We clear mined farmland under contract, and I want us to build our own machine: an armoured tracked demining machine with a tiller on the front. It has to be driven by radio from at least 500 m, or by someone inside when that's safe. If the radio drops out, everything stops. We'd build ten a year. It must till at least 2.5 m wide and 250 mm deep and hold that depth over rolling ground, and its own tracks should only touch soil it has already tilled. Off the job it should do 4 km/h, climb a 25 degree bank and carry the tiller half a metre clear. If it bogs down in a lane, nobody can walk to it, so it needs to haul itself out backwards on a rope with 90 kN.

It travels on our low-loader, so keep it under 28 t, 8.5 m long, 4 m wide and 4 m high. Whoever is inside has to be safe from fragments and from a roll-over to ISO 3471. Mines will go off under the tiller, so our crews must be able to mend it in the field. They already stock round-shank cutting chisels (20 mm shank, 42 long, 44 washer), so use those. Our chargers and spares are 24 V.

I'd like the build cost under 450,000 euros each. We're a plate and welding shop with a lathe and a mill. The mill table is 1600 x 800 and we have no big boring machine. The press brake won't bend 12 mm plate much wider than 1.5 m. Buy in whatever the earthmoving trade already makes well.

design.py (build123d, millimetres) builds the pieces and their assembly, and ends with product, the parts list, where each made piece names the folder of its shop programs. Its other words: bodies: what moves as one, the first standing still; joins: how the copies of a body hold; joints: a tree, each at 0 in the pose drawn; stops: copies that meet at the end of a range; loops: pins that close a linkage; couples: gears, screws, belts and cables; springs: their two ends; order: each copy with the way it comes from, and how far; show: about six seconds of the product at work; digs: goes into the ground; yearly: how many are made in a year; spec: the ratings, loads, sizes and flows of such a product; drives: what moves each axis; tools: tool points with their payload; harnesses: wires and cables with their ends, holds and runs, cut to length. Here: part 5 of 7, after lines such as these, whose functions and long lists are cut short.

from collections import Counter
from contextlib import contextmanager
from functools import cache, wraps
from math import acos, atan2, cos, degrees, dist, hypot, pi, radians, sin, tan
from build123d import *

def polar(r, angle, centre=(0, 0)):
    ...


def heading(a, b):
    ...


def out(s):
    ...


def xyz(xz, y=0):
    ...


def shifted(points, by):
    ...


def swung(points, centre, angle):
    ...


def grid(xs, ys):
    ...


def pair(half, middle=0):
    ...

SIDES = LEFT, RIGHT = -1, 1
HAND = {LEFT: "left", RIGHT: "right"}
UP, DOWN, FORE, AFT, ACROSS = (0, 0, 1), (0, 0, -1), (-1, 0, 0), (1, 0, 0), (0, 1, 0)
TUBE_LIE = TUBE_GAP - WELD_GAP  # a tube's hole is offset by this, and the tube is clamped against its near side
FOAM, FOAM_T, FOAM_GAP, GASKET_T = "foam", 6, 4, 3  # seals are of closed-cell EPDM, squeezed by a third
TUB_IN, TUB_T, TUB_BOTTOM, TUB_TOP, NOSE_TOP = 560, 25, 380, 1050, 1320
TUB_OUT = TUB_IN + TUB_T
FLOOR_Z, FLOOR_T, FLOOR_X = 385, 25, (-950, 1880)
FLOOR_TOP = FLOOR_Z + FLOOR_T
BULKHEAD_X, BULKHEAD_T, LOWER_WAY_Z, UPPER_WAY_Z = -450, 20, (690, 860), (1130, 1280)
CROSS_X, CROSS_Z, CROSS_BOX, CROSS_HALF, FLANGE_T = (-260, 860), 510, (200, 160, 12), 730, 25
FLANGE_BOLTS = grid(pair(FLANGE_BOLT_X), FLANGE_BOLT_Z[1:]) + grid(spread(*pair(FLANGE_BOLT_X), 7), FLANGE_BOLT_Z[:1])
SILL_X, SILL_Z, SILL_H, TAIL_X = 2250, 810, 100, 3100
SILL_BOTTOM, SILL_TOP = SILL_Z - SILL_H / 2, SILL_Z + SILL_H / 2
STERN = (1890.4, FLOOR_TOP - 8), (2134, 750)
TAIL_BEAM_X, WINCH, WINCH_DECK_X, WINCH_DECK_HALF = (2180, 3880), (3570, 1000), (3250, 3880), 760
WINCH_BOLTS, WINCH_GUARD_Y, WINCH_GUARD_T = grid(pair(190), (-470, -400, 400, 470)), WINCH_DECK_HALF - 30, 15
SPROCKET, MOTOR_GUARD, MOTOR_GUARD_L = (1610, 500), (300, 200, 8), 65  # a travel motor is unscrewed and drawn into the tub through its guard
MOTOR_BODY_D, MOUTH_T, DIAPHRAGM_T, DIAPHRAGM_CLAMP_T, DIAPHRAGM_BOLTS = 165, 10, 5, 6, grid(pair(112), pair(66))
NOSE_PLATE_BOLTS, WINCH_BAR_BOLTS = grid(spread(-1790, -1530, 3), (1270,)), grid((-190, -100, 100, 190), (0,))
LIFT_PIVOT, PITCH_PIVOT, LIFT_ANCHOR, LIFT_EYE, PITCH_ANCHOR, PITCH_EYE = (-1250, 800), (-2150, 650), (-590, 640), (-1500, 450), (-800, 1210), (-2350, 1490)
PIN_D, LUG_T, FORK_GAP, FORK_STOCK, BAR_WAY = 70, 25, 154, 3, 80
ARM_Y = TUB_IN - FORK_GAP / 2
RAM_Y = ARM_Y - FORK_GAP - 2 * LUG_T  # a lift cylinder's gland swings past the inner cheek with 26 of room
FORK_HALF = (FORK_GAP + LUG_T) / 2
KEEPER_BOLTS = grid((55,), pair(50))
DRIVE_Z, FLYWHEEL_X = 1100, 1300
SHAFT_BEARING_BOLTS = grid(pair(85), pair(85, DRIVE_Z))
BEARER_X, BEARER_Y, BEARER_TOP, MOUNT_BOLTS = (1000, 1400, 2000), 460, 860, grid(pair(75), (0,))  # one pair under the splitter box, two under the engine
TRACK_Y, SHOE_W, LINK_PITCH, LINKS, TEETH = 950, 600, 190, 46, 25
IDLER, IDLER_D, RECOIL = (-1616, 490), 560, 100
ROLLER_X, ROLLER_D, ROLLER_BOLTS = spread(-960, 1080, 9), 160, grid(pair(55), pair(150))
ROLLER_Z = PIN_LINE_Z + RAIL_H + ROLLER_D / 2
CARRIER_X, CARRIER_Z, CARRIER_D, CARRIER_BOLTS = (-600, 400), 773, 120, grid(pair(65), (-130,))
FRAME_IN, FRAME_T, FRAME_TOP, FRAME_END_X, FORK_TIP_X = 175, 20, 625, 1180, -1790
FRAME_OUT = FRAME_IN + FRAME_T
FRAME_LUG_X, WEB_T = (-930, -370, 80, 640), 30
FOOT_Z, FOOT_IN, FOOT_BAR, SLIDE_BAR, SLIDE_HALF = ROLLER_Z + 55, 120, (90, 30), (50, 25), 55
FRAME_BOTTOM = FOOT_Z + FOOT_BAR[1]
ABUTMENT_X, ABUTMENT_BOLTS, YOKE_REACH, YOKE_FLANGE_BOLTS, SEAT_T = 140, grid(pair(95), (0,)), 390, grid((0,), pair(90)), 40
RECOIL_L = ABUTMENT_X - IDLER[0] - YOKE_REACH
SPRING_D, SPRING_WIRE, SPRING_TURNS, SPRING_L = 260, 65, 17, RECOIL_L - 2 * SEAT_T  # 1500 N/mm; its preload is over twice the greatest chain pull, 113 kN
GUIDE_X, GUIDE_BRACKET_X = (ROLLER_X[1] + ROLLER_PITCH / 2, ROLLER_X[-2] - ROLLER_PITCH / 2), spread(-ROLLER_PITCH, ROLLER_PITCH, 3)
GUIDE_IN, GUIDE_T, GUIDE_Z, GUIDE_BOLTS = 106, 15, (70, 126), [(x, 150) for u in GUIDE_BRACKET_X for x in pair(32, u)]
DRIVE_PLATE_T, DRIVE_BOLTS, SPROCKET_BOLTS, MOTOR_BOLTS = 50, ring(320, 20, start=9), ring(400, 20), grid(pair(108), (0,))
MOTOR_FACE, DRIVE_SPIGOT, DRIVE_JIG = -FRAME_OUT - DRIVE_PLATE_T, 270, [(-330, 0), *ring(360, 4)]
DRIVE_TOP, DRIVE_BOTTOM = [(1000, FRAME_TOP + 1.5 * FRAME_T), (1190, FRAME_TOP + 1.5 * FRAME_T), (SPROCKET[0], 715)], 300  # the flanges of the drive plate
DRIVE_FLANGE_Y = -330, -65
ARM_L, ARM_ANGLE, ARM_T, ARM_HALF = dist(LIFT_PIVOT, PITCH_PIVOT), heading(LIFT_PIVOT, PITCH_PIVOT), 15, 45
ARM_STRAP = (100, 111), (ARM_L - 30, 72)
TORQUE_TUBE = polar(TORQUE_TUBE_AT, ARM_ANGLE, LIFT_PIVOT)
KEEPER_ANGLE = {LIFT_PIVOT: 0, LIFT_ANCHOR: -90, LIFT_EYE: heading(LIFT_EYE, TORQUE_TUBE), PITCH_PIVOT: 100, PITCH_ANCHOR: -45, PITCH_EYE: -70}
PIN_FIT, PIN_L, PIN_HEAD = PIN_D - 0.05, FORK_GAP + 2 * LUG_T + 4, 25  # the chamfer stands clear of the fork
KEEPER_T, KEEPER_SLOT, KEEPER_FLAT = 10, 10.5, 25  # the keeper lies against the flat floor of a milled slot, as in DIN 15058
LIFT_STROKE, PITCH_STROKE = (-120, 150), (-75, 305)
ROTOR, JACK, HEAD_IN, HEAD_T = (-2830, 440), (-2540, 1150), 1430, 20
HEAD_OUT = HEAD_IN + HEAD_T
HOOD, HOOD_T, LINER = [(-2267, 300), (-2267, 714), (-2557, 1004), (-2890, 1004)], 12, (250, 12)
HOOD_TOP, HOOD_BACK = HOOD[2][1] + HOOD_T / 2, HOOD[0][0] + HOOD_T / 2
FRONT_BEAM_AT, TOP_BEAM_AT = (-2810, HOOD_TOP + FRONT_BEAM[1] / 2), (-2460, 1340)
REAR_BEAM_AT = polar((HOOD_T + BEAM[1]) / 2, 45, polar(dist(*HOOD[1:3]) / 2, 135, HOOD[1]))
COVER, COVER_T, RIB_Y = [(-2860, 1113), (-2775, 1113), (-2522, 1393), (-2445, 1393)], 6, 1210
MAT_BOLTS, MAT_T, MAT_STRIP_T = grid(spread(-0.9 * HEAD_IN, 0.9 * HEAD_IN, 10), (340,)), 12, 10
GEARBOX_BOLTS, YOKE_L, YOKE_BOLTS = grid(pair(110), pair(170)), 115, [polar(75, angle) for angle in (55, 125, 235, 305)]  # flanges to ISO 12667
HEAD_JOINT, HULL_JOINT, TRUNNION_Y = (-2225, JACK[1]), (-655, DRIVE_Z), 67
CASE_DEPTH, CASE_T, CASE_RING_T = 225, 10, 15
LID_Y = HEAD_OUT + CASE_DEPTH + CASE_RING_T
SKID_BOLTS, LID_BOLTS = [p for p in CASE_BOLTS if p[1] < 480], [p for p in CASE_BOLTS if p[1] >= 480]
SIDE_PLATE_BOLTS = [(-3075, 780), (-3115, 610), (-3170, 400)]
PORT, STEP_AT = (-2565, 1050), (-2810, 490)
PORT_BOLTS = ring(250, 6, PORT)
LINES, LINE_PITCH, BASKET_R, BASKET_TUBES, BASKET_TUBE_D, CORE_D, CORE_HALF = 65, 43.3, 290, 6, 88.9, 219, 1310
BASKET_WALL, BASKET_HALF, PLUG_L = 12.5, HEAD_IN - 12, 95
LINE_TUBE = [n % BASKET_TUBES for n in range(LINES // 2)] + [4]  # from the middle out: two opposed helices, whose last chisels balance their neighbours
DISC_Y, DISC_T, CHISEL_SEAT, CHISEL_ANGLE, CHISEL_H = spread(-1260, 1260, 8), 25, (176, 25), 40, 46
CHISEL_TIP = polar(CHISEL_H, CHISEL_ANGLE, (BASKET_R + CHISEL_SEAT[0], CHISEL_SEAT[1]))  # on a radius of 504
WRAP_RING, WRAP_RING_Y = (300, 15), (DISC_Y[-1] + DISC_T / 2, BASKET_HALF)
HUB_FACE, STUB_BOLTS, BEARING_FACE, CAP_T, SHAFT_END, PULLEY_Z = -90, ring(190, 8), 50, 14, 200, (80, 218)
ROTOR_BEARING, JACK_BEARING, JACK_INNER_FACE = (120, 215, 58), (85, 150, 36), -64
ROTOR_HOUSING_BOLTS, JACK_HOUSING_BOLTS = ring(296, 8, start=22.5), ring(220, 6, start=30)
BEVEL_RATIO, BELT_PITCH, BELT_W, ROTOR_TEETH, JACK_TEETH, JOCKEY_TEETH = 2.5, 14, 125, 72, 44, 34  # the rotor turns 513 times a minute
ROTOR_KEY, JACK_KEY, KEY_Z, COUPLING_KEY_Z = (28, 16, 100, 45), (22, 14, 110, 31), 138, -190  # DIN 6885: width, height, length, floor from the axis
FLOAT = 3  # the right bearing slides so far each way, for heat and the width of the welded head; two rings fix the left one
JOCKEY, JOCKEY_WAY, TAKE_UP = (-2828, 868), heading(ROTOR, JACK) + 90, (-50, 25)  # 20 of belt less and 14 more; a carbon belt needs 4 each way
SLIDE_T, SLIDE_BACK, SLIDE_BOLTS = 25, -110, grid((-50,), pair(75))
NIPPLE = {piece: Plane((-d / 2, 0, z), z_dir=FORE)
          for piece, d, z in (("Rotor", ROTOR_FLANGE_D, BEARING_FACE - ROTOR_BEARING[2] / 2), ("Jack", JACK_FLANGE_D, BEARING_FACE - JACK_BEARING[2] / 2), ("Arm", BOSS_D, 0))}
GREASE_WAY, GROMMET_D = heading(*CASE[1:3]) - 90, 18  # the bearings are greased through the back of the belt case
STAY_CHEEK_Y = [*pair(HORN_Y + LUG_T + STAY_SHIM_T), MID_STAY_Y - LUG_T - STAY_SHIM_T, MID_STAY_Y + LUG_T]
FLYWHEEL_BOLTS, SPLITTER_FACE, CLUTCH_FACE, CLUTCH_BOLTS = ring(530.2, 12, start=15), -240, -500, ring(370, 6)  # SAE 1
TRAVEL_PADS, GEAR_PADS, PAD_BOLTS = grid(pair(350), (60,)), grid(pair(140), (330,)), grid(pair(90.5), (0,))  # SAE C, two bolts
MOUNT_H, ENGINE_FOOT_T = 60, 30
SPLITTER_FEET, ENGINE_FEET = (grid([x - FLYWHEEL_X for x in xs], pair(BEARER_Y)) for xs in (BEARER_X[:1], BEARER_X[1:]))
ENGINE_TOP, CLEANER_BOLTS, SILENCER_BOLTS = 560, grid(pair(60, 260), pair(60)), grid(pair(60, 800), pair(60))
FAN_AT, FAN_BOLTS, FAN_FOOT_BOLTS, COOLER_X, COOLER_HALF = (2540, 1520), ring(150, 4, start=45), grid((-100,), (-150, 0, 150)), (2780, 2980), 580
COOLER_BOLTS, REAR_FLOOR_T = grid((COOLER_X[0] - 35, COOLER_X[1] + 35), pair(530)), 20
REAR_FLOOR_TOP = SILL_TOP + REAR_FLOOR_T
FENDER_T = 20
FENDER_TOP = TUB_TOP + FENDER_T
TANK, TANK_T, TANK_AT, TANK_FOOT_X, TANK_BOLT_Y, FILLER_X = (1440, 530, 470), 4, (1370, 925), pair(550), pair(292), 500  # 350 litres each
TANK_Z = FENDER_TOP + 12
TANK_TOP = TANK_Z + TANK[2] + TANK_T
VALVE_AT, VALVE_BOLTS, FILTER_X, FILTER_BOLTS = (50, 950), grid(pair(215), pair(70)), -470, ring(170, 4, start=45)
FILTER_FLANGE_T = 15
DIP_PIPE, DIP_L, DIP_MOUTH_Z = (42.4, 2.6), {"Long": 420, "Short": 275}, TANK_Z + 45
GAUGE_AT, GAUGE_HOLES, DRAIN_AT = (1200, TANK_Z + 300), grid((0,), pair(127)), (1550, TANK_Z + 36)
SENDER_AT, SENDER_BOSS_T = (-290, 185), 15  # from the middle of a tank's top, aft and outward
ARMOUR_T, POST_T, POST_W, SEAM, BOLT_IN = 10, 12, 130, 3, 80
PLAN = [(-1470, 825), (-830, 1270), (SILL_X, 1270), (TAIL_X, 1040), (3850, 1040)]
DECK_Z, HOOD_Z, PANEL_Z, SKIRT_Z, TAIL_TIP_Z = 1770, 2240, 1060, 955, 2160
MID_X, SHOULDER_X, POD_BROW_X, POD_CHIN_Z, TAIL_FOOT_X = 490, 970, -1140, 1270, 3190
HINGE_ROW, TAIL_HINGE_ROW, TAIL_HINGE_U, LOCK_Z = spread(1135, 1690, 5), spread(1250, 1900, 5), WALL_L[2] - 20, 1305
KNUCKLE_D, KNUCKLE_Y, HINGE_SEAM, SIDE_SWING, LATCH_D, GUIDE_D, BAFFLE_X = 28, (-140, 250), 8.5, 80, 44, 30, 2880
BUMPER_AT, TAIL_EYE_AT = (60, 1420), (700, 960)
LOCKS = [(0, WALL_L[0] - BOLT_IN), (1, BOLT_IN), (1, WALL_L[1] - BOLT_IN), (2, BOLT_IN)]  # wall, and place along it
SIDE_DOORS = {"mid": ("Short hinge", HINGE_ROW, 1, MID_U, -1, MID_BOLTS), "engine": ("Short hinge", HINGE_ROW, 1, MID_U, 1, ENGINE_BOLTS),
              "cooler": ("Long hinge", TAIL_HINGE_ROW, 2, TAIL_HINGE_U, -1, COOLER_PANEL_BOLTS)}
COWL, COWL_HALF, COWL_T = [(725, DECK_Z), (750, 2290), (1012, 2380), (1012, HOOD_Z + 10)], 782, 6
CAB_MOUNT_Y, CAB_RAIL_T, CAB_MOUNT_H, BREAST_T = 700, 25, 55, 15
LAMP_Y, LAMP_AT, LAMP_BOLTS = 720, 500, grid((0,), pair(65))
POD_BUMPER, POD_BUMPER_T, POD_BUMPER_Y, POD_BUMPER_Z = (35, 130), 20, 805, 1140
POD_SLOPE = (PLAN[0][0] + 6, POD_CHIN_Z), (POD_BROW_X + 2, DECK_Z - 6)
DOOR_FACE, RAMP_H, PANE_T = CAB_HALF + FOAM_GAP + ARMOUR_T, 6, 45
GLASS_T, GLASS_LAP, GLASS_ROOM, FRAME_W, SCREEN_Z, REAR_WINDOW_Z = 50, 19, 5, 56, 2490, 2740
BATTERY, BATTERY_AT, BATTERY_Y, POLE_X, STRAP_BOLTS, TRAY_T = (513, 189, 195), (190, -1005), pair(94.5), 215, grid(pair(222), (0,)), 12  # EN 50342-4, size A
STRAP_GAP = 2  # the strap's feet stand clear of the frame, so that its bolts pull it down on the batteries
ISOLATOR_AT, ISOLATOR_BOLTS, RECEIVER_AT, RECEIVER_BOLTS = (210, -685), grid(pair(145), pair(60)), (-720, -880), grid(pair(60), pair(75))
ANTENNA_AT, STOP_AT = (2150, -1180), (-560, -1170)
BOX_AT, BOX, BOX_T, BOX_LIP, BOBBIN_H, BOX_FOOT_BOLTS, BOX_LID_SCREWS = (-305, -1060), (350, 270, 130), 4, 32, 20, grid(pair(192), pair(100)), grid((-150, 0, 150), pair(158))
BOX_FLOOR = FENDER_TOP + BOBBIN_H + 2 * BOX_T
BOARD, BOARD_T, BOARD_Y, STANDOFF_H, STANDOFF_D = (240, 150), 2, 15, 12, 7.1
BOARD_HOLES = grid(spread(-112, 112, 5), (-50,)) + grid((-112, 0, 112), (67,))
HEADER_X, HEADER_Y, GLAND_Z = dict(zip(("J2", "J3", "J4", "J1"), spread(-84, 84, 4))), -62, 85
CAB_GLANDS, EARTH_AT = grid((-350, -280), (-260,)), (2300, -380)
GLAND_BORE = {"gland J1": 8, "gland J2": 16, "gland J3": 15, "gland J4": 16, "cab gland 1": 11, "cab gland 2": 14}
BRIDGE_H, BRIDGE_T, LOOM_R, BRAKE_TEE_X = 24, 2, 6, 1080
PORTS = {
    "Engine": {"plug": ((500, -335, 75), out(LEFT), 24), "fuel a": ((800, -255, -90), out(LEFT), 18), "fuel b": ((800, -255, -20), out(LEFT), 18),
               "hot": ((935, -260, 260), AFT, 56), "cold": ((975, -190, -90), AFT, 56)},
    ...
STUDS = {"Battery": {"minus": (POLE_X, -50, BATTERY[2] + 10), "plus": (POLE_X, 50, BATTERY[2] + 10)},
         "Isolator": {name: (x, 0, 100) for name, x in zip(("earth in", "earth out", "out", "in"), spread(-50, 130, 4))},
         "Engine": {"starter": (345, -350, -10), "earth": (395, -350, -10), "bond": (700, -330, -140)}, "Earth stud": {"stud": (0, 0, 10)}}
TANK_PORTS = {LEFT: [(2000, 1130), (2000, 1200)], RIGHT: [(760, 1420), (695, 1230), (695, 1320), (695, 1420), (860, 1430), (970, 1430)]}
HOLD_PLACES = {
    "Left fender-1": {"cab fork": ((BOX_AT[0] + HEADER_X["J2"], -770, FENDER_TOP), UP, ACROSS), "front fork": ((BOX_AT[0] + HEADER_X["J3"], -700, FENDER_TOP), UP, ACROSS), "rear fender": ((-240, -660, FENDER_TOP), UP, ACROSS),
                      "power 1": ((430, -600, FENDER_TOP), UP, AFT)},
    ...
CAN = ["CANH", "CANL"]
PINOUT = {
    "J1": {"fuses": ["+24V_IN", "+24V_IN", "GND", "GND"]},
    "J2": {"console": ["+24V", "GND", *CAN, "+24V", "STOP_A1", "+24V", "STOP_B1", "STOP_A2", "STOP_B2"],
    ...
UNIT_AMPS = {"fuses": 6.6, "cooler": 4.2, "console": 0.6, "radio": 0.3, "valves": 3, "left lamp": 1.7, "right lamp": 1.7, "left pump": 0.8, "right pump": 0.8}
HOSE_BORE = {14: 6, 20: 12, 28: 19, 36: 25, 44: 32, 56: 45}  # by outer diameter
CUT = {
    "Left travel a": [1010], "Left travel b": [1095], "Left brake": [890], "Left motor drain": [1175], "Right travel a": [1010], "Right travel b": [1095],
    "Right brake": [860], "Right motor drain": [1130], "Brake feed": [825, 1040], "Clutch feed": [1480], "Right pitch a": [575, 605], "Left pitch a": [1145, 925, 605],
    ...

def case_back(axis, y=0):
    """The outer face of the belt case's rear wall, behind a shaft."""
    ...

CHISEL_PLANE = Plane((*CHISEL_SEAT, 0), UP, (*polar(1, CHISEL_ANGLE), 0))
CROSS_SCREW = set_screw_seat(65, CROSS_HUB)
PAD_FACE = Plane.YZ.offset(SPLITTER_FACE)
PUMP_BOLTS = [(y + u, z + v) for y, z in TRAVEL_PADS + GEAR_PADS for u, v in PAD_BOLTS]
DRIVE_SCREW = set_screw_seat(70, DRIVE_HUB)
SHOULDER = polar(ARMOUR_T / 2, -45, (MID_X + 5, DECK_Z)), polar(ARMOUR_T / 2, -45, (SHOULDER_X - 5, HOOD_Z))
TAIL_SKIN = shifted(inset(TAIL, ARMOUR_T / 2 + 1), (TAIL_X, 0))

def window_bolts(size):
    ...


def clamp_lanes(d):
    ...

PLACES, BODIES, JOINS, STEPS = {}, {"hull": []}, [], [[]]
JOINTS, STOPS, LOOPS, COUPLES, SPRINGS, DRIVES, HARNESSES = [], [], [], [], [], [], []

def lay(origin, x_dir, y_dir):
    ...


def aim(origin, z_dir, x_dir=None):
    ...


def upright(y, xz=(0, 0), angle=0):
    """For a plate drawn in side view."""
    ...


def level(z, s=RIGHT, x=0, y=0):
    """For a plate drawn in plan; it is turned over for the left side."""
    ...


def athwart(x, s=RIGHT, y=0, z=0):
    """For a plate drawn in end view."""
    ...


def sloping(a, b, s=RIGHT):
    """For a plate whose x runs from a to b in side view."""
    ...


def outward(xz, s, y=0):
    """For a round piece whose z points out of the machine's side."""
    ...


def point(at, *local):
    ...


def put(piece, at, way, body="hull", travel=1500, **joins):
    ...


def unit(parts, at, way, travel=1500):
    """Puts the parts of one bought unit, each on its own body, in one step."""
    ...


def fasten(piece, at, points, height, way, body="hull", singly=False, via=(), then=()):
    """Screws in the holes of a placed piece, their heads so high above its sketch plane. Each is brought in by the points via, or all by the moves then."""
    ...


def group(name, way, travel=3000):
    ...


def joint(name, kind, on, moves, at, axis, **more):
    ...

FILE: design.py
def pin(centre, s, y, body, shims=None, then=()):
    """A pivot pin goes into its fork from the machine's middle, and a keeper is bolted against its flat. shims: the way from which a pair of them is slid in first."""
    face, angle = y - FORK_HALF - LUG_T / 2, KEEPER_ANGLE[centre]
    if shims:
        put("Pivot shim", [aim(xyz(centre, s * y + side * FORK_GAP / 2), out(-side)) for side in SIDES], shims, body, 300)
    put("Pivot pin", aim(xyz(centre, s * face), out(s), xyz(polar(1, angle))), [(0, -s * (PIN_L + 5), 0), *then] if then else out(-s), body, PIN_L + 5)
    at = upright(s * (face - KEEPER_T / 2), centre, angle)
    put("Pin keeper", at, [xyz(polar(PIN_D / 2 - KEEPER_FLAT + 1, angle)), (0, -s * 60, 0)], body)
    fasten("Bolt m12x30", at, KEEPER_BOLTS, KEEPER_T / 2, out(-s), body, singly=True, then=[(0, -s * 30, 0)])


def ram(name, s, y, anchor, eye, works_on, stroke, way):
    """A cylinder that swings on the hull and is pinned to another body."""
    barrel, piston, along = f"{HAND[s]} {name} barrel", f"{HAND[s]} {name} rod", xyz(polar(1, heading(anchor, eye)))
    at = aim(xyz(anchor, s * y), along, xyz(polar(1, heading(anchor, eye) - 90)))
    copies = unit([(f"{name.capitalize()} barrel", barrel), (f"{name.capitalize()} rod", piston)], at, way)
    slide = name if s == LEFT else piston
    joint(barrel, "hinge", "hull", barrel, at.position, ACROSS)
    joint(slide, "slide", barrel, piston, at.position, along, range=stroke)
    LOOPS.append({"between": [piston, works_on], "at": xyz(eye, s * y), "axis": ACROSS})
    return copies


def bearing(kind, at, way, body, shaft):
    rings = unit([(f"{kind} inner ring", body), (f"{kind} outer ring", "head")], at, way)
    JOINS.append([rings[0], *shaft, "press"])


def nipple(kind, at, body):
    seat = at * NIPPLE[kind].location
    put("Grease nipple", seat, tuple(Plane(seat).z_dir), body, 15)


def strut(foot, angle, span, y):
    """For a tube that lies along a line in side view."""
    return aim(xyz(polar(sum(span) / 2, angle, foot), y), xyz(polar(1, angle)), ACROSS)


def on_wall(k, s, proud, u=0):
    """For a plate along one stretch of the body's side, its middle so far outside the inner face."""
    angle = heading(PLAN[k], PLAN[k + 1])
    x, y = polar(proud, angle + 90, polar(u, angle, PLAN[k]))
    return lay((x, s * y, 0), (*polar(1, s * angle), 0), UP)


def off_wall(k, s):
    return (*polar(1, s * (heading(PLAN[k], PLAN[k + 1]) + 90)), 0)


def glaze(kind, size, face, wall, body="hull"):
    """The pane lies between two gaskets, with polyurethane in the room round its edge, and its frame is bolted over it."""
    way, middle = tuple(face.z_dir), face.offset(GLASS_T / 2).location
    bed = put(f"{kind} pane gasket", face.offset(GASKET_T / 2).location, way, body, 200, glue=wall)
    put(f"{kind} pane", face.offset(GASKET_T + PANE_T / 2).location, way, body, 200, glue=bed)
    put(f"{kind} window box", middle, way, body, 200)
    put(f"{kind} pane gasket", face.offset(PANE_T + 1.5 * GASKET_T).location, way, body, 200)
    put(f"{kind} window frame", face.offset(GLASS_T + ARMOUR_T / 2).location, way, body, 200)
    fasten("Bolt m10x70", face.location, window_bolts(size), GLASS_T + ARMOUR_T, way, body)


HOLDS = {}


def fit_holds(body="hull"):
    """Welds the tie bridges and hose clamps to those of their pieces that have just been placed."""
    for host, places in HOLD_PLACES.items():
        for name, (foot, off, along, *d) in places.items():
            if host in BODIES[body] and name not in HOLDS:
                at = aim(foot, off, along)
                copy, = put(f"Hose clamp {d[0]}" if d else "Tie bridge", at, off, body, 60, weld=[host])
                HOLDS[name] = {"tie": copy, "at": point(at, 0, 0, BRIDGE_H + LOOM_R), "along": along}
                HOLDS.update({f"{name} {lane}": {"by": copy, "at": point(at, 0, *yz), "along": along} for size in d for lane, yz in zip("ab", clamp_lanes(size))})


def place_of(copy):
    piece, _, number = copy.rpartition("-")
    return piece, PLACES[piece][int(number) - 1]


def end(copy, name="plug", by="fitting", **more):
    piece, at = place_of(copy)
    mouth, way, _ = PORTS[piece][name]
    return {"on": copy, "by": by, "at": point(at, *mouth), "out": point(at, *way) - at.position, **more}


def lug(copy, name, way):
    piece, at = place_of(copy)
    return {"on": copy, "by": "ring M10", "at": point(at, *STUDS[piece][name]), "out": way, "row": UP}


def harness(name, ends, runs, cover=None, early=(), after=None, **conductors):
    """A run names its ends and holds in turn, with the points by which the fitter leads it.
    early: the ends and holds that are fitted while the hull is still empty; the rest follows the step named by after, or else the last one."""
    lengths, now = iter(CUT.get(name, ())), after or STEPS[-1][-1]["put"][-1]
    holds = {k: HOLDS[k] for run in runs for k in run if k in HOLDS}
    ends, holds = ({k: {"after": now, **v} if early and k not in early else v for k, v in table.items()} for table in (ends, holds))
    ways = [[item for station in run[:-1] for item in ([station, next(lengths, 0)] if isinstance(station, str) else [station])] + run[-1:] for run in runs]
    HARNESSES.append({"name": name, "after": "Track-2" if early else now, "ends": ends, "holds": holds,
                      "runs": [{"via": way, "cover": cover} if cover else way for way in ways], **conductors})


def hose(name, d, a, b, *way, kind="hydraulic hose", early=()):
    harness(name.capitalize(), {"a": a, "b": b}, [["a", *way, "b"]], early=early, cables=[{"kind": f"black {kind} DN{HOSE_BORE[d]}", "colour": "black", "d": d, "from": "a", "to": "b"}])


def loom(name, header, units, runs, early=(), after=None):
    """From a header of the control board to the units on it. The CAN bus runs in a screened twisted pair."""
    pins, wires, cables = iter(range(1, 25)), [], []
    for to, nets in PINOUT[header].items():
        amps, cores = UNIT_AMPS.get(to, 0.1), []
        for k, net in enumerate(nets, 1):
            colour = {"+": "red", "G": "black", "S": "yellow"}.get(net[0], "white")
            if net in CAN:
                cores.append([net, str(next(pins)), str(k), "yellow" if net == CAN[0] else "green", 0.05])
            else:
                wires.append([net, f"board.{next(pins)}", f"{to}.{k}", f"{'AWG16' if amps > 4 else '0.75 mm2 flex'} {colour}", amps])
        cables += [{"kind": "2x0.5 screened twisted cable", "d": 5.5, "from": "board", "to": to, "cores": cores}] * bool(cores)
    board = {"board": "Control board-1", "ref": header, "fitted_in_place": True, "keyed": "each plug lies behind its own gland and reaches no other header"}
    if not early:  # these go into the box on the bench, and are led on from there
        board["after"] = f"Screw m4x8-{len(BOARD_HOLES)}"
    harness(name, {"board": board, **units}, [["board", f"gland {header}", *runs[0]], *runs[1:]], "braid", early, after, wires=wires, cables=cables)


def gland(name, at, way):
    HOLDS[name] = {"by": put(f"Cable gland {GLAND_BORE[name]}", at, way)[0], "at": point(at, 0, 0, 20), "along": Plane(at).z_dir}


# Main frame
floor = put("Tub floor", level(FLOOR_Z + FLOOR_T / 2), UP)
bulkhead = put("Front bulkhead", athwart(BULKHEAD_X + BULKHEAD_T / 2), UP, weld=floor)
tub_wall, nose_cheek, tail_beams = {}, {}, []
for s in SIDES:
    put("Inner cheek", upright(s * (ARM_Y - FORK_HALF)), UP, weld=floor + bulkhead)
    put("Anchor lug", [upright(s * y) for y in pair(FORK_HALF, RAM_Y)], UP, weld=floor + bulkhead)
    tub_wall[s] = put("Tub wall", upright(s * (TUB_IN + TUB_T / 2)), out(s), weld=floor + bulkhead)
    nose_cheek[s] = put("Nose cheek", upright(s * (TUB_IN + TUB_T / 2)), out(s), weld=floor + tub_wall[s])
    guard = put("Motor guard", outward(SPROCKET, s, TUB_OUT + MOTOR_GUARD_L / 2), out(s), weld=tub_wall[s])
    put("Motor guard mouth", outward(SPROCKET, s, TUB_OUT + MOTOR_GUARD_L + MOUTH_T / 2), out(s), weld=guard)
    for x in BEARER_X:
        bearer = put("Engine bearer", level(BEARER_TOP - FLOOR_T / 2, s, x, BEARER_Y), UP, weld=tub_wall[s])
        put("Gusset", lay((x, s * TUB_IN, BEARER_TOP - FLOOR_T), out(-s), DOWN), out(-s), travel=300, weld=tub_wall[s] + bearer)
    tail_beams += put("Tail beam", athwart(sum(TAIL_BEAM_X) / 2, s, TUB_IN - SILL_H, SILL_Z - SILL_H), AFT, weld=tub_wall[s])
put("Shaft trough", Rot(0, 0, -90), FORE, weld=bulkhead)
tub_walls = tub_wall[LEFT] + tub_wall[RIGHT]
put("Stern plate", sloping(*STERN), (0.3, 0, -1), weld=tub_walls)
for x in CROSS_X:
    member = put("Cross member", upright(0, (x, CROSS_Z)), ACROSS, weld=tub_walls)
    for s in SIDES:
        put("Cross flange", upright(s * (CROSS_HALF + FLANGE_T / 2), (x, CROSS_Z)), out(s), weld=member)
sills = put("Main sill", upright(0, (SILL_X, SILL_Z)), UP, weld=tail_beams + tub_walls) + put("Tail sill", upright(0, (TAIL_X, SILL_Z)), UP, weld=tail_beams)
put("Side sill", [athwart((SILL_X + TAIL_X) / 2, s, 950, SILL_Z) for s in SIDES], UP, weld=sills)
for s, beam in zip(SIDES, tail_beams):
    for x, y, sill, wall in zip((SILL_X, TAIL_X), (TUB_OUT, TUB_IN), sills, (*tub_wall[s], beam)):
        put("Sill rib", lay((x, s * y, SILL_BOTTOM), out(s), DOWN), DOWN, travel=200, weld=[sill, wall])
winch_deck = put("Winch deck", level(SILL_BOTTOM + FLOOR_T / 2), UP, weld=tail_beams)
put("Winch guard", [upright(s * WINCH_GUARD_Y, WINCH) for s in SIDES], UP, weld=winch_deck)
fit_holds()

# Body frame
rear_floor = put("Rear floor", level(SILL_TOP + REAR_FLOOR_T / 2), UP, weld=sills)
fender = {s: put(f"{HAND[s].capitalize()} fender", level(TUB_TOP + FENDER_T / 2, s), out(s), weld=tub_wall[s] + nose_cheek[s]) for s in SIDES}
rear_fender = {s: put("Rear fender", level(TUB_TOP + FENDER_T / 2, s), UP, weld=tub_wall[s] + fender[s]) for s in SIDES}
mid_bulkhead = put("Mid bulkhead", athwart(MID_X), UP, weld=fender[LEFT] + fender[RIGHT])
breast = put("Breast plate", athwart(BULKHEAD_X + BREAST_T / 2), UP, weld=bulkhead)
side_decks, cowl_cheeks, tail_ribs, pod_wall, lock_post, tail_post, side_hinges = [], [], [], {}, {}, {}, {}
for s in SIDES:
    put("Skirt rail", on_wall(1, s, -POST_T / 2), out(s), weld=fender[s] + rear_fender[s])
    pod_wall[s] = put("Pod wall", upright(s * (TUB_OUT + ARMOUR_T / 2)), UP, weld=fender[s] + breast)
    fit_holds()
    pod_nose = put("Pod nose", athwart(PLAN[0][0] + ARMOUR_T / 2, s), UP, weld=fender[s] + pod_wall[s])
    put("Pod bumper", upright(s * POD_BUMPER_Y, (PLAN[0][0], POD_BUMPER_Z)), FORE, travel=200, weld=pod_nose)
    put("Nose post", on_wall(0, s, -POST_T / 2, BOLT_IN), UP, weld=fender[s])
    for name, piece, (k, u), base in zip(SIDE_DOORS, ("Deck post", "Engine post", "Cooler post"), LOCKS[1:], (fender[s], rear_fender[s], rear_floor)):
        lock_post[s, name] = put(piece, on_wall(k, s, -POST_T / 2, u), UP, weld=base)
    front_posts = lock_post[s, "mid"] + put("Pod post", on_wall(0, s, -POST_T / 2, LOCKS[0][1]), UP, weld=fender[s])
    knee = put("Cab knee", athwart(BULKHEAD_X + BREAST_T / 2, s), UP, weld=pod_wall[s])
    front_posts += knee + put("Cab bearer", upright(s * CAB_MOUNT_Y), UP, weld=knee + mid_bulkhead)
    tail_post[s] = put("Tail post", on_wall(2, s, -POST_T - POST_W / 2, TAIL_HINGE_U) * Rot(0, 90, 0), UP, weld=rear_floor)
    rear_posts = tail_post[s] + lock_post[s, "engine"] + lock_post[s, "cooler"] + put("Rear bulkhead", athwart(SILL_X + ARMOUR_T / 2, s), UP, weld=rear_floor + rear_fender[s])
    rear_posts += put("Cooler baffle", athwart(BAFFLE_X, s), UP, weld=rear_floor)
    with group(f"{HAND[s]} pod deck", UP):
        deck = put(f"{HAND[s].capitalize()} pod deck", level(DECK_Z - ARMOUR_T / 2, s), UP, weld=front_posts + pod_wall[s] + mid_bulkhead)
        fit_holds()
        put("Cab rail", level(DECK_Z + CAB_RAIL_T / 2, s), UP, weld=deck)
    slope = put("Pod slope", sloping(*POD_SLOPE, s), FORE, weld=pod_wall[s])
    put("Lamp hood", sloping(*POD_SLOPE) * lay((LAMP_AT - 80, s * LAMP_Y, ARMOUR_T / 2), ACROSS, UP), FORE, weld=slope)
    side_decks += put(f"{HAND[s].capitalize()} side deck", level(HOOD_Z - ARMOUR_T / 2, s), UP, weld=rear_posts)
    cowl_cheeks += put("Cowl cheek", upright(s * (COWL_HALF + ARMOUR_T / 2)), UP, weld=deck + side_decks[-1:])
    put("Shoulder plate", sloping(*SHOULDER, s), out(s), weld=deck + cowl_cheeks[-1:])
    tail_ribs += put("Tail rib", on_wall(3, s, -POST_T / 2), AFT, weld=rear_floor)
put("Cowl", Location(), UP, weld=cowl_cheeks)
grille = put("Tail grille", sloping(*TAIL_SKIN[1:3]), UP, weld=tail_ribs)
put("Lashing lug", [sloping(*TAIL_SKIN[1:3]) * lay((TAIL_EYE_AT[0], y, -ARMOUR_T / 2), AFT, DOWN) for y in pair(TAIL_EYE_AT[1])], AFT, weld=grille)
put("Tail top", sloping(*TAIL_SKIN[2:]), UP, weld=tail_ribs)
for s in SIDES:
    for name, (piece, row, k, u, toward, _) in SIDE_DOORS.items():
        door, seam = f"{HAND[s]} {name} door", on_wall(k, s, 0, u)
        at = aim(point(seam, 0, row[2]), off_wall(k, s), Plane(seam).x_dir * toward)
        hinge = unit([(piece, "hull"), (f"{piece} leaf", door)], at, [Plane(at).x_dir * 30, Plane(at).z_dir * 300])
        JOINS.append([hinge[0], *(mid_bulkhead if k == 1 else tail_post[s]), "weld"])
        side_hinges[door] = hinge, point(at, 0, 0, ARMOUR_T)

put("Battery frame", Pos(*BATTERY_AT, FENDER_TOP + TRAY_T / 2) * Rot(0, 0, 90), [(0, 0, 20), (-200, 0, 0), (0, -1000, 0)], weld=fender[LEFT])
put("Brake tee", Pos(BRAKE_TEE_X, 0, FLOOR_TOP), UP, weld=floor)
put("Earth stud", Pos(*EARTH_AT, REAR_FLOOR_TOP), UP, weld=rear_floor)

# Track units
for s in SIDES:
    y, rollers, rails = s * TRACK_Y, {}, {}
    sprocket, idler, yoke, motor = (f"{HAND[s]} {name}" for name in ("sprocket", "idler", "recoil", "travel motor"))
    with group(f"{HAND[s]} track unit", out(s)):
        top = put("Track frame top", level(FRAME_TOP + FRAME_T / 2, s, y=TRACK_Y), UP)
        inner = put("Inner track wall", upright(y - s * (FRAME_IN + FRAME_T / 2)), DOWN, weld=top)
        webs = put("Track bulkhead", [athwart(x, s, TRACK_Y, IDLER[1]) for x in (ABUTMENT_X + WEB_T / 2, FRAME_END_X - WEB_T / 2)], DOWN, weld=top + inner)
        outer = put("Outer track wall", upright(y + s * (FRAME_IN + FRAME_T / 2)), out(s), weld=top + webs)
        for side, wall in ((-s, inner), (s, outer)):
            rails[side] = put("Roller rail", lay((0, y, FOOT_Z + FOOT_BAR[1] / 2), AFT, out(side)), DOWN, weld=wall)
            put("Idler rail", [Pos(IDLER[0] + RECOIL / 2, y + side * (FRAME_IN - SLIDE_BAR[0] / 2), z) for z in pair(SLIDE_HALF + SLIDE_BAR[1] / 2, IDLER[1])], FORE, weld=wall)
        put("Fork tie", level(FRAME_BOTTOM + FRAME_T / 2, s, y=TRACK_Y), FORE, weld=inner + outer)
        ring_plate = put("Drive plate", upright(y - s * (FRAME_OUT + DRIVE_PLATE_T / 2), SPROCKET), out(-s), weld=inner)
        put("Gusset", [level(z, s, FRAME_END_X, TRACK_Y - FRAME_OUT) for z in (385, 555)], AFT, weld=ring_plate + webs[1:])
        put("Upper drive flange", Pos(0, y + s * sum(DRIVE_FLANGE_Y) / 2), UP, weld=ring_plate + top)
        put("Lower drive flange", level(DRIVE_BOTTOM - FRAME_T / 2, s, y=TRACK_Y), DOWN, weld=ring_plate + rails[-s])
        put("Lashing lug", [upright(y + s * (FRAME_IN - FRAME_T / 2), (x, FRAME_TOP + FRAME_T)) for x in FRAME_LUG_X], UP, weld=top)
        with group(idler, FORE):
            _, wheel = unit([("Idler yoke", yoke), ("Idler wheel", idler)], Pos(xyz(IDLER, y)), UP)
            at = athwart(IDLER[0] + YOKE_REACH, RIGHT, y, IDLER[1])
            adjuster, seat, spring = unit([("Track adjuster", yoke), ("Recoil seat", "hull"), ("Recoil spring", "hull")], at, AFT)
            SPRINGS.append({"copy": spring, "from": ["hull", point(at, 0, 0, SEAT_T + SPRING_L)], "to": [yoke, point(at, 0, 0, SEAT_T)]})
            for u, v in YOKE_FLANGE_BOLTS:
                fasten("Bolt m16x45", at, [(u, v)], 20, FORE, yoke, then=[(0, 0, 4 * v)])
        fasten("Bolt m16x55", at * Pos(0, 0, RECOIL_L), ABUTMENT_BOLTS, WEB_T, AFT)
        at = outward(SPROCKET, s, TRACK_Y)
        gearbox = unit([("Final drive pinion", motor), ("Final drive drum", sprocket), ("Final drive spindle", "hull")], at, out(s))
        fasten("Bolt m20x80", at, DRIVE_BOLTS, -MOTOR_FACE, out(-s))
        drive = unit([("Travel motor", "hull"), ("Travel motor shaft", motor)], at * Pos(0, 0, MOTOR_FACE), out(-s))
        fasten("Screw m16x40", at, MOTOR_BOLTS, 20 - MOTOR_FACE, out(-s))
        teeth, = put("Sprocket", at, out(s), sprocket)
        fasten("Bolt m20x60", at, SPROCKET_BOLTS, 15, out(s), sprocket)
        for k, x in enumerate(ROLLER_X, 1):
            at, roller = Pos(x, y, ROLLER_Z), f"{HAND[s]} roller {k}"
            rollers[roller] = unit([("Roller shaft", "hull"), ("Roller shell", roller)], at, DOWN)[1]
            joint(roller, "hinge", "hull", roller, at.position, ACROSS)
        fasten("Bolt m16x55", Pos(0, y, FOOT_Z), [(x + u, v) for x in ROLLER_X for u, v in ROLLER_BOLTS], 30, DOWN)
        for k, (x, side) in enumerate(grid(GUIDE_X, SIDES), 1):
            at = lay((x, y, FOOT_Z - FRAME_T / 2), AFT, out(side))
            with group(f"{HAND[s]} chain guide {k}", DOWN, 300):
                bar = put("Chain guide", aim((x, y, sum(GUIDE_Z) / 2), out(side), AFT), UP)
                for u in GUIDE_BRACKET_X:
                    bracket = put("Guide bracket", lay((x + u, y, 0), out(side), UP), out(side), weld=bar)
                    put("Guide foot", at * Pos(u, 0), UP, weld=bracket)
            fasten("Bolt m16x45", at, GUIDE_BOLTS, FRAME_T / 2, DOWN)
        for k, x in enumerate(CARRIER_X, 1):
            at, roller = lay((x, y, CARRIER_Z), (s, 0, 0), out(s)), f"{HAND[s]} top roller {k}"
            rollers[roller] = unit([("Carrier stand", "hull"), ("Carrier shell", roller)], at, UP)[1]
            fasten("Bolt m16x40", at, CARRIER_BOLTS, FRAME_TOP + FRAME_T + 20 - CARRIER_Z, UP)
            joint(roller, "hinge", "hull", roller, at.position, ACROSS)
    for x in CROSS_X:
        fasten("Bolt m20x45", upright(s * CROSS_HALF, (x, CROSS_Z)), FLANGE_BOLTS, 0, out(-s))
    at, inward = outward(SPROCKET, s, TUB_OUT + MOTOR_GUARD_L - DIAPHRAGM_T), [(0, -s * 350, 0), (0, 0, 2000)]
    put("Motor diaphragm", at * Pos(0, 0, DIAPHRAGM_T / 2), inward, press=drive[:1])
    put("Diaphragm clamp", [at * Pos(0, 0, -DIAPHRAGM_CLAMP_T / 2) * Rot(0, 0, angle) for angle in (0, 180)], inward)
    fasten("Bolt m8x20", at, DIAPHRAGM_BOLTS, DIAPHRAGM_CLAMP_T, out(-s), then=inward)
    track, = put("Track", upright(y), "wound")  # it is laid round open, closed by its master pin, and runs with the sprocket
    joint(sprocket, "hinge", "hull", sprocket, xyz(SPROCKET, y), out(LEFT))
    joint(motor, "hinge", "hull", motor, xyz(SPROCKET, y), out(LEFT))
    joint(yoke, "slide", "hull", yoke, xyz(IDLER, y), AFT, range=[0, RECOIL])
    joint(idler, "hinge", yoke, idler, xyz(IDLER, y), out(LEFT))
    STOPS += [{"joint": yoke, "at": at, "between": [adjuster, seat]} for at in (0, RECOIL)]
    COUPLES += [{"follows": name, "drive": sprocket, "between": [copy, teeth], "belt": track} for name, copy in {idler: wheel, **rollers}.items()]
    COUPLES.append({"follows": motor, "drive": sprocket, "ratio": -60, "between": gearbox[:2], "unit": True})
    DRIVES.append({"joint": sprocket, "by": drive, "rated": 30000, "peak": 43000, "speed": 210, "brake": True})

# Lift frame and cylinders
with group("lift frame", FORE):
    torque_tube, bosses = put("Torque tube", upright(0, TORQUE_TUBE), UP, "lift frame"), []
    for s in SIDES:
        for y in pair(FORK_HALF, RAM_Y):
            put("Ram lug", upright(s * y, LIFT_EYE, KEEPER_ANGLE[LIFT_EYE]), out(s), "lift frame", weld=torque_tube)
        arm = upright(s * ARM_Y, LIFT_PIVOT, ARM_ANGLE)
        cheeks = put("Arm plate", Pos(0, -s * (ARM_HALF + ARM_T / 2)) * arm, out(s), "lift frame", weld=torque_tube)
        straps = put("Arm strap", [arm * Rot(flip, 0, 0) * sloping(*ARM_STRAP) for flip in (-90, 90)], out(s), "lift frame", weld=cheeks)
        cheeks += put("Arm plate", Pos(0, s * (ARM_HALF + ARM_T / 2)) * arm, out(s), "lift frame", weld=torque_tube + straps)
        bosses += put("Arm boss", [arm * Pos(x, 0) * Rot(0, 0, 90) for x in (0, ARM_L)], out(s), "lift frame", weld=cheeks)
    fit_holds("lift frame")
    for boss, at in zip(bosses, PLACES["Arm boss"]):
        put("Pivot bush", at, ACROSS, "lift frame", 200, press=[boss])
        nipple("Arm", at, "lift frame")
joint("lift arms", "hinge", "hull", "lift frame", xyz(LIFT_PIVOT), ACROSS)
for s in SIDES:
    pin(LIFT_PIVOT, s, ARM_Y, "hull", shims=UP)
    cylinder = ram("lift", s, RAM_Y, LIFT_ANCHOR, LIFT_EYE, "lift frame", LIFT_STROKE, [(-450, 0, 0), (-200, 0, -60), (-1300, 0, -250)])
    pin(LIFT_ANCHOR, s, RAM_Y, "hull", then=[(-400, 0, 0), (0, 0, 1500)])
    pin(LIFT_EYE, s, RAM_Y, "lift frame")
    if s == LEFT:  # one valve feeds both cylinders, at 200 bar and 250 at the most; the left one is listed with the force of both
        DRIVES.append({"joint": "lift", "by": cylinder, "rated": 490000, "peak": 613000, "speed": 45, "brake": True})

# Drive line and power pack
unit([("Bulkhead bearing", "hull"), ("Bulkhead spindle", "drive line")], Location(), FORE, 300)
fasten("Bolt m16x45", athwart(BULKHEAD_X), SHAFT_BEARING_BOLTS, 25, FORE)
put("Drive shaft", Pos(0, 0, DRIVE_Z), [(1500, 0, 0), (0, 0, 1500)], "drive line")
put("Set screw m10x35", Pos(0, 0, DRIVE_Z) * DRIVE_SCREW.location, ACROSS, "drive line", 50)
BY_HATCH = [(0, 0, 450), (150, 0, 0), (0, 0, 1500)]
for x, y in grid(BEARER_X, pair(BEARER_Y)):
    put("Engine mount", Pos(x, y, BEARER_TOP), BY_HATCH)
    fasten("Bolt m16x30", Pos(x, y, BEARER_TOP), MOUNT_BOLTS, 10, UP, then=BY_HATCH)
PACK = Pos(FLYWHEEL_X, 0, DRIVE_Z)
with group("power pack", [(100, 0, 0), (0, 0, 270), (250, 0, 0), (0, 0, 2000)]):
    engine = unit([("Engine", "hull"), ("Crankshaft", "drive line")], PACK, UP)
    unit([("Splitter case", "hull"), ("Splitter shaft", "drive line")], PACK, FORE)
    fasten("Bolt m10x40", PACK * Plane.YZ.location, FLYWHEEL_BOLTS, 20, FORE, singly=True)
    unit([("Clutch case", "hull"), ("Clutch pack", "drive line")], PACK, FORE)
    fasten("Bolt m12x40", PACK * PAD_FACE.location, CLUTCH_BOLTS, 20, FORE)
    put("Travel pump", [PACK * Pos(SPLITTER_FACE, *pad) for pad in TRAVEL_PADS], FORE)
    put("Service pump", [PACK * Pos(SPLITTER_FACE, *pad) for pad in GEAR_PADS], FORE)
    fasten("Bolt m16x45", PACK * PAD_FACE.location, PUMP_BOLTS, 20, FORE)
at = Pos(FLYWHEEL_X, 0, BEARER_TOP + MOUNT_H)
fasten("Bolt m20x60", at, ENGINE_FEET, ENGINE_FOOT_T, UP)
for s, foot in zip(SIDES, SPLITTER_FEET):
    fasten("Bolt m20x60", at, [foot], ENGINE_FOOT_T, UP, then=[(0, s * 55, 0), *BY_HATCH])
joint("drive line", "hinge", "hull", "drive line", PACK.position, AFT)

# Cooling, intake and silencer
put("Cooler pack", Location(), UP)
fasten("Bolt m12x30", level(REAR_FLOOR_TOP), COOLER_BOLTS, 12, UP, singly=True)
at = Pos(FAN_AT[0], 0, REAR_FLOOR_TOP)
with group("fan", [(-100, 0, 0), (0, 0, 1500)]):
    put("Fan stand", at, UP)
    fan = unit([("Fan motor", "hull"), ("Fan", "fan"), ("Fan guard", "hull")], Pos(xyz(FAN_AT)), AFT)
    fasten("Bolt m12x30", athwart(FAN_AT[0], z=FAN_AT[1]), FAN_BOLTS, 10, FORE)
fasten("Bolt m12x25", at, FAN_FOOT_BOLTS, 10, UP)
joint("fan", "hinge", "hull", "fan", xyz(FAN_AT), AFT)
DRIVES.append({"joint": "fan", "by": fan[:2], "rated": 80, "peak": 100, "speed": 10800})
for piece, bolts in (("Air cleaner", CLEANER_BOLTS), ("Silencer", SILENCER_BOLTS)):
    put(piece, PACK, UP)
    fasten("Bolt m12x30", PACK, bolts, ENGINE_TOP + 10, UP, singly=True, then=[(250, 0, 0), (0, 0, 1000)] * (piece == "Silencer"))

# Tanks (fuel on the left, oil on the right), valves and winch
tank_ports = {}
for s, kind in zip(SIDES, ("Fuel", "Oil")):
    at, lid = (Pos(TANK_AT[0], s * TANK_AT[1], z) for z in (TANK_Z, TANK_TOP))
    with group(f"{kind.lower()} tank", out(s)):
        trough = put(f"{kind} tank trough", at * Rot(0, 0, -90), UP)
        for (x, z), size in zip(TANK_PORTS[s], ("Long", "Short", "Short", "Long") * (s == RIGHT)):
            drop = (z - DIP_MOUTH_Z) / DIP_L[size] * 2 ** 0.5
            down, inward = Vector((1 - drop ** 2) ** 0.5, 0, -drop), Vector(ACROSS)
            put(f"{size} dip pipe", aim((x, TANK_AT[1] - TANK[1] / 2 + TANK_T, z), down + inward, down - inward), tuple(down + inward), travel=20, weld=trough)
        put("Tank baffle", at * athwart(0), UP, weld=trough)
        ends = put("Tank end", [at * athwart(x) for x in pair(TANK[0] / 2 - 10)], UP, weld=trough)
        top = put(f"{kind} tank top", lid * Pos(0, 0, -TANK_T / 2), UP, weld=trough + ends)
        put("Tank foot", [at * Pos(x, 0, -6) for x in TANK_FOOT_X], DOWN, weld=trough)
        put("Tank filler", lid * Pos(FILLER_X, 0), UP, weld=top)
        for piece, xz in (("Level gauge", GAUGE_AT), ("Tank drain", DRAIN_AT)):
            put(piece, outward(xz, s, TANK_AT[1] + TANK[1] / 2), out(s), weld=trough)
        tank_ports[s] = put(f"{kind} port", [aim(xyz(xz, s * (TANK_AT[1] - TANK[1] / 2)), out(-s)) for xz in TANK_PORTS[s]], out(-s), weld=trough)
        fit_holds()
        boss = lid * Pos(SENDER_AT[0], s * SENDER_AT[1], SENDER_BOSS_T)
        put("Sender boss", boss * Pos(0, 0, -SENDER_BOSS_T / 2), UP, weld=top)
        if s == RIGHT:
            put("Filter flange", lid * Pos(FILTER_X, 0, FILTER_FLANGE_T / 2), UP, weld=top)
            put("Oil filter", lid * Pos(FILTER_X, 0, FILTER_FLANGE_T), UP)
            fasten("Bolt m10x25", lid * Pos(FILTER_X, 0), FILTER_BOLTS, FILTER_FLANGE_T + 12, UP)
        put(f"{kind} sender", boss, UP)
    fasten("Bolt m12x30", at, grid(TANK_FOOT_X, TANK_BOLT_Y), 0, UP, then=[(0, 0, 620), (0, s * 1500, 0)])
put("Valve bank", Pos(*VALVE_AT, FENDER_TOP), out(RIGHT))
fasten("Bolt m12x30", Pos(*VALVE_AT, FENDER_TOP), VALVE_BOLTS, 12, UP, singly=True)
winch = unit([("Winch frame", "hull"), ("Winch drum", "winch")], Pos(xyz(WINCH)), AFT)
fasten("Bolt m20x45", Pos(WINCH[0], 0, SILL_BOTTOM + FLOOR_T), WINCH_BOLTS, 25, UP, then=[(0, 0, 335), (1000, 0, 0)])
for s in SIDES:
    for piece, at, bolt, bolts in (("Winch guard bar", upright(s * (WINCH_GUARD_Y + (WINCH_GUARD_T + ARMOUR_T) / 2), WINCH), "Bolt m10x25", WINCH_BAR_BOLTS),
                                   ("Nose plate", upright(s * (TUB_OUT + ARMOUR_T / 2)), "Bolt m12x30", NOSE_PLATE_BOLTS)):
        put(piece, at, out(s), travel=100)
        fasten(bolt, at, bolts, ARMOUR_T / 2, out(s))
joint("winch", "hinge", "hull", "winch", xyz(WINCH), ACROSS)
DRIVES.append({"joint": "winch", "by": winch, "rated": 18000, "peak": 22000, "speed": 55, "brake": True})

# Work lamps
LAMPS = {s: sloping(*POD_SLOPE) * Pos(LAMP_AT, s * LAMP_Y, ARMOUR_T / 2) for s in SIDES}
for at in LAMPS.values():
    put("Work lamp", at, tuple(Plane(at).z_dir))
    fasten("Bolt m8x16", at, LAMP_BOLTS, 6, Plane(at).z_dir)

# Batteries, radio and control box
at = Pos(*BATTERY_AT, FENDER_TOP)
for y in BATTERY_Y[::-1]:
    put("Battery", at * Pos(0, y), [(0, 0, 20), (-200, 0, 0), (0, -1000, 0)])
put("Battery strap", at * Pos(0, 0, TRAY_T + STRAP_GAP) * Rot(0, 0, 90), [(0, 0, 200), (0, -1000, 0)])
fasten("Bolt m8x16", at * Rot(0, 0, 90), STRAP_BOLTS, TRAY_T + STRAP_GAP + 4, UP, then=[(0, 0, 200), (0, -1000, 0)])
for piece, xy, bolts in (("Isolator", ISOLATOR_AT, ISOLATOR_BOLTS), ("Radio receiver", RECEIVER_AT, RECEIVER_BOLTS)):
    put(piece, Pos(*xy, FENDER_TOP), [(0, 0, 250), (-xy[0], 0, 0), (0, -1000, 0)])
    fasten("Bolt m8x16", Pos(*xy, FENDER_TOP), bolts, 6, UP, then=[(0, 0, 250), (-xy[0], 0, 0), (0, -1000, 0)])
put("Stop button", Pos(*STOP_AT, DECK_Z), UP)
BOX_PLACE = Pos(*BOX_AT, BOX_FLOOR)
put("Box buffer", [Pos(*xy, FENDER_TOP) for xy in shifted(BOX_FOOT_BOLTS, BOX_AT)], [(0, 0, 30), (0, -1000, 0)])
with group("control box", [(0, 0, 10), (0, -1000, 0)]):
    box = put("Control box", BOX_PLACE * Rot(0, 0, -90), UP)
    put("Control box end", [BOX_PLACE * athwart(x) for x in pair(BOX[0] / 2 - 6)], UP, weld=box)
    put("Control box foot", [BOX_PLACE * Pos(0, y, -1.5 * BOX_T) for y in pair(BOX_FOOT_BOLTS[-1][1])], DOWN, weld=box)
    put("Standoff", [BOX_PLACE * Pos(x, y + BOARD_Y, -BOX_T) for x, y in BOARD_HOLES], DOWN, press=box)
    for header, x in HEADER_X.items():
        gland(f"gland {header}", BOX_PLACE * outward((x, GLAND_Z), RIGHT, BOX[1] / 2 + BOX_T), out(RIGHT))
    at = BOX_PLACE * Pos(0, BOARD_Y, STANDOFF_H - BOX_T)
    put("Control board", at, UP)
    fasten("Screw m4x8", at, BOARD_HOLES, BOARD_T, UP)
fasten("Bolt m8x12", BOX_PLACE, BOX_FOOT_BOLTS, -BOX_T, UP, then=[(0, 0, 5), (0, -1000, 0)])

# Tiller head
with group("head", FORE):
    half = {LEFT: put("Hood", Pos(0, -HEAD_IN / 2), UP, "head")}
    half[RIGHT] = put("Hood", Pos(0, HEAD_IN / 2), ACROSS, "head", weld=half[LEFT])
    hood = half[LEFT] + half[RIGHT]
    for a, b in zip(HOOD, HOOD[1:]):
        start = polar((HOOD_T + LINER[1]) / 2, heading(a, b) + 90, polar(LINER[0] + 30, heading(b, a), b))
        put("Hood liner", sloping(start, polar(1, heading(a, b), start)), xyz(polar(1, heading(a, b) + 90)), "head", 200, weld=hood)
    beams = put("Front beam", upright(0, FRONT_BEAM_AT), UP, "head", weld=hood) + put("Rear beam", upright(0, REAR_BEAM_AT, 45), UP, "head", weld=hood)
    put("Gearbox pad", level(HOOD_TOP + 10, x=JACK[0]), UP, "head", weld=hood)
    towers = {s: [put("Hitch tower", upright(s * y), out(s), "head", weld=half[s] + beams)[0] for y in pair(FORK_HALF, ARM_Y)] for s in SIDES}
    ribs = {s: put("Hood rib", upright(s * (RIB_Y + LUG_T / 2)), out(s), "head", weld=half[s] + beams) for s in SIDES}
    top_beam = put("Top beam", upright(0, TOP_BEAM_AT), ACROSS, "head", 3000, weld=[copy for s in SIDES for copy in towers[s] + ribs[s]])
    put("Stay cheek", [upright(y) for y in STAY_CHEEK_Y], UP, "head", weld=top_beam)
    walls = {}
    for s in SIDES:
        side = put("Head side", upright(s * (HEAD_IN + HEAD_T / 2)), out(s), "head", weld=half[s] + beams + top_beam)
        put("Hood shoulder", sloping(*COVER[1:3], s), UP, "head", weld=side + ribs[s])
        put("Hood back", Pos(0, s * (HEAD_IN + TUB_OUT) / 2), (1, 0, 1), "head", weld=side + towers[s][1:])
        walls[s] = [put(wall, Pos(0, s * (HEAD_OUT + CASE_DEPTH / 2)), out(s), "head", weld=side)[0] for wall in ("Upper case wall", "Lower case wall")]
        at = aim(xyz(polar(SLIDE_BACK + TAKE_UP[0] - HEAD_T / 2, JOCKEY_WAY, JOCKEY), s * (HEAD_OUT + SLIDE_T / 2)), xyz(polar(1, JOCKEY_WAY)), out(s))
        put("Jockey lug", at, out(s), "head", weld=side)
        put("Case ring", upright(s * (LID_Y - CASE_RING_T / 2)), out(s), "head", weld=walls[s])
    fit_holds("head")
    with group("rotor", (-1, 0, -1)):
        axis = upright(0, ROTOR, -heading((0, 0), CHISEL_TIP))
        core = put("Rotor core", axis, UP, "rotor")
        discs = [put("Rotor disc", Pos(0, y) * axis, ACROSS, "rotor", 3000, weld=core)[0] for y in DISC_Y]
        for s, disc in zip(SIDES, (discs[0], discs[-1])):
            put("Rotor hub", outward(ROTOR, s, HEAD_OUT), out(s), "rotor", weld=core)
            put("Wrap ring", outward(ROTOR, s, sum(WRAP_RING_Y) / 2), out(s), "rotor", weld=[disc])
        for k in range(BASKET_TUBES):
            at, way = axis * Rot(0, 0, k * 360 / BASKET_TUBES) * Pos(BASKET_R, 0), xyz(polar(1, k * 360 / BASKET_TUBES))
            bar = put("Basket tube", at, way, "rotor", weld=discs)
            cap, length = ("Balance plug", PLUG_L) if 2 * k == BASKET_TUBES else ("Basket tube cap", 10)
            for s in SIDES:
                put(cap, Pos(0, s * (BASKET_HALF - 3 - length / 2)) * at * Pos(TUBE_LIE, 0), out(s), "rotor", 200, weld=bar)
            places = [at * Pos(0, 0, n * LINE_PITCH) for n in range(-(LINES // 2), LINES // 2 + 1) if LINE_TUBE[abs(n)] == k]
            holders, seats = put("Chisel holder", places, way, "rotor", 100, weld=bar), [at * CHISEL_PLANE.location for at in places]
            blocks, chisels = (put(piece, seats, tuple(Plane(seats[0]).z_dir), "rotor", 90) for piece in ("Chisel socket", "Chisel"))
            for holder, socket, chisel in zip(holders, blocks, chisels):  # the spring sleeve grips the socket, and the chisel turns in the sleeve
                JOINS += [[socket, holder, "weld"], [chisel, socket, "press"]]
    at = Pos(xyz(JACK))
    bevel = unit([("Bevel input", "bevel input"), ("Bevel output", "cross shaft"), ("Bevel case", "head")], at, AFT)
    fasten("Bolt m16x35", at, GEARBOX_BOLTS, -102, UP, "head", singly=True)
    for s in SIDES:
        low, high, way = outward(ROTOR, s, HEAD_OUT), outward(JACK, s, HEAD_OUT), out(s)
        clock = Rot(0, 0, 180 - s * GREASE_WAY)  # turns a housing's grease way to the back of the case
        stub = put("Stub shaft", low, way, "rotor")
        fasten("Screw m20x60", low, STUB_BOLTS, HUB_FACE + 30, way, "rotor")
        housing = put("Rotor housing", low * clock, way, "head")
        put("Rotor seal", low * Pos(0, 0, -16), way, "head", press=housing)
        if s == LEFT:
            put("Locating ring", low * Pos(0, 0, BEARING_FACE - ROTOR_BEARING[2] - FLOAT), way, "head")
        bearing("Rotor", low * Pos(0, 0, BEARING_FACE), way, "rotor", stub)
        if s == LEFT:
            put("Locating ring", low * Pos(0, 0, BEARING_FACE), way, "head")
        put("Cross shaft", high, way, "cross shaft")
        put("Set screw m10x35", high * CROSS_SCREW.location, AFT, "cross shaft", 50)
        with group(f"{HAND[s]} jack shaft", way):
            shaft = put("Jack shaft", high, way, "cross shaft")
            bearing("Jack", high * Pos(0, 0, JACK_INNER_FACE), out(-s), "cross shaft", shaft)
            put("Jack spacer", high * Pos(0, 0, BEARING_FACE - JACK_BEARING[2]), way, "head")
            bearing("Jack", high * Pos(0, 0, BEARING_FACE), way, "cross shaft", shaft)
            housing = put("Jack housing", high * clock, out(-s), "head")
            put("Jack inner seal", high * Pos(0, 0, -103), out(-s), "head", press=housing)
            put("Jack key", high * Pos(0, 0, COUPLING_KEY_Z), AFT, "cross shaft", 30)
        pulleys = []
        for kind, centre, at, body, on, seal, bolt, bolts, wall in (("Jack", JACK, high, "cross shaft", shaft, "Jack outer seal", "Bolt m12x80", JACK_HOUSING_BOLTS, walls[s][:1]),
                                                                    ("Rotor", ROTOR, low, "rotor", stub, "Rotor seal", "Bolt m16x80", ROTOR_HOUSING_BOLTS, walls[s][1:])):
            back, inner = xyz(polar(1, GREASE_WAY)), NIPPLE[kind].origin.Z
            for piece, y in (("Pipe grommet", inner), ("Case breather", CASE_DEPTH - inner)):
                put(piece, case_back(centre, s * (HEAD_OUT + y)).location, back, "head", 30, press=wall)
            put(f"{kind} nipple", at * clock * NIPPLE[kind].location, back, "head", 170)
            put(f"{kind} sleeve", at, way, body)
            cap = put(f"{kind} cap", at * clock * Pos(0, 0, BEARING_FACE), way, "head")
            fasten(bolt, at * clock, bolts, BEARING_FACE + CAP_T, way, "head")
            put(seal, at * Pos(0, 0, BEARING_FACE + CAP_T), way, "head", press=cap)
            put(f"{kind} key", at * Pos(0, 0, KEY_Z), AFT, body, 20)
            pulleys += put(f"{kind} pulley", at, way, body, clamp=on)
            put("Shaft end plate", at * Pos(0, 0, SHAFT_END + 9.5), way, body)
            put("Lock washer m20", at * Pos(0, 0, SHAFT_END + 17), way, body)
            fasten("Bolt m20x50", at, [(0, 0)], SHAFT_END + 20.4, way, body)
        at, back, jockey = upright(s * (HEAD_OUT + SLIDE_T / 2), JOCKEY, JOCKEY_WAY), xyz(polar(-1, JOCKEY_WAY)), f"{HAND[s]} jockey"
        put("Jockey slide", at, way, "head")
        put("Washer m16", [outward(p, s, HEAD_OUT + SLIDE_T) for p in swung(SLIDE_BOLTS, JOCKEY, JOCKEY_WAY)], way, "head")
        fasten("Bolt m16x45", at, SLIDE_BOLTS, SLIDE_T / 2 + 3, way, "head")
        with group(f"{jockey} screw", [Vector(back) * 75, Vector(way) * 300]):
            put("Bolt m12x120", aim(point(at, SLIDE_BACK - 120, 0), back), back, "head")
            put("Nut m12", aim(point(at, SLIDE_BACK + TAKE_UP[0] - HEAD_T, 0), back), tuple(-Vector(back)), "head", 100)
        _, wheel = unit([("Jockey axle", "head"), ("Jockey pulley", jockey)], outward(JOCKEY, s, HEAD_OUT + SLIDE_T), way)
        belt, = put("Belt", upright(s * (HEAD_OUT + sum(PULLEY_Z) / 2)), "wound", "head")  # it slides on along the teeth with the jack pulley, before the jockey
        COUPLES.append({"follows": jockey, "drive": "rotor", "between": [wheel, pulleys[1]], "belt": belt})
        COUPLES.append({"follows": "cross shaft", "drive": "rotor", "between": pulleys, "belt": belt})
        at = upright(s * (LID_Y + CASE_T / 2))
        with group(f"{HAND[s]} lid", way):
            lid = put("Case lid", at, way, "head")
            put("Case step", outward(STEP_AT, s, LID_Y + CASE_T), way, "head", weld=lid)
        fasten("Bolt m12x25", at, LID_BOLTS, CASE_T / 2, way, "head")
        put("Port cover", upright(s * (LID_Y + 1.5 * CASE_T), PORT), way, "head")
        fasten("Bolt m10x20", at, PORT_BOLTS, 1.5 * CASE_T, way, "head")
        put("Side wear plate", upright(s * (HEAD_OUT + CASE_T / 2)), way, "head")
        fasten("Bolt m16x30", upright(s * HEAD_OUT), SIDE_PLATE_BOLTS, CASE_T, way, "head")
        with group(f"{HAND[s]} skid", way):
            cheek = put("Skid cheek", upright(s * (LID_Y + CASE_T + 7.5)), way, "head")
            put("Skid sole", Pos(0, s * (LID_Y + CASE_T - 120)), out(-s), "head", weld=cheek)
        fasten("Bolt m12x40", at, SKID_BOLTS, CASE_T / 2 + 15, way, "head")
    at = athwart(HOOD_BACK + MAT_T + 5)
    put("Debris mat", athwart(HOOD_BACK + MAT_T / 2), AFT, "head")
    put("Mat strip", at, AFT, "head")
    fasten("Bolt m10x35", at, MAT_BOLTS, 5, AFT, "head")
joint("head", "hinge", "lift frame", "head", xyz(PITCH_PIVOT), ACROSS)
joint("rotor", "hinge", "head", "rotor", xyz(ROTOR), out(LEFT))
joint("cross shaft", "hinge", "head", "cross shaft", xyz(JACK), out(LEFT))
for s in SIDES:
    joint(f"{HAND[s]} jockey", "hinge", "head", f"{HAND[s]} jockey", xyz(JOCKEY, s * (HEAD_OUT + PULLEY_Z[0])), out(LEFT))
joint("bevel input", "hinge", "head", "bevel input", xyz(JACK), AFT)
COUPLES.append({"follows": "bevel input", "drive": "cross shaft", "ratio": BEVEL_RATIO, "between": bevel[:2], "unit": True})
DRIVES.append({"joint": "rotor", "by": engine, "rated": 3800, "peak": 5000, "speed": 3080})

for s in SIDES:
    pin(PITCH_PIVOT, s, ARM_Y, "head", shims=DOWN)
    cylinder = ram("pitch", s, ARM_Y, PITCH_ANCHOR, PITCH_EYE, "head", PITCH_STROKE, UP)
    pin(PITCH_ANCHOR, s, ARM_Y, "hull")
    pin(PITCH_EYE, s, ARM_Y, "head")
    if s == LEFT:  # the left cylinder is listed with the pull of both
        DRIVES.append({"joint": "pitch", "by": cylinder, "rated": 102000, "peak": 128000, "speed": 110, "brake": True})

# Cardan shaft. Its joints bend under 7 degrees on level ground, and under 11 in the deepest hollow. By the stroke transducers the controller lets the clutch go
# when either passes 11; the shaft then stops, and the rotor runs down on the bevel box's freewheel
rear, front, tilt = Pos(xyz(HULL_JOINT)), Pos(xyz(HEAD_JOINT)), Rot(0, -heading(HEAD_JOINT, HULL_JOINT), 0)
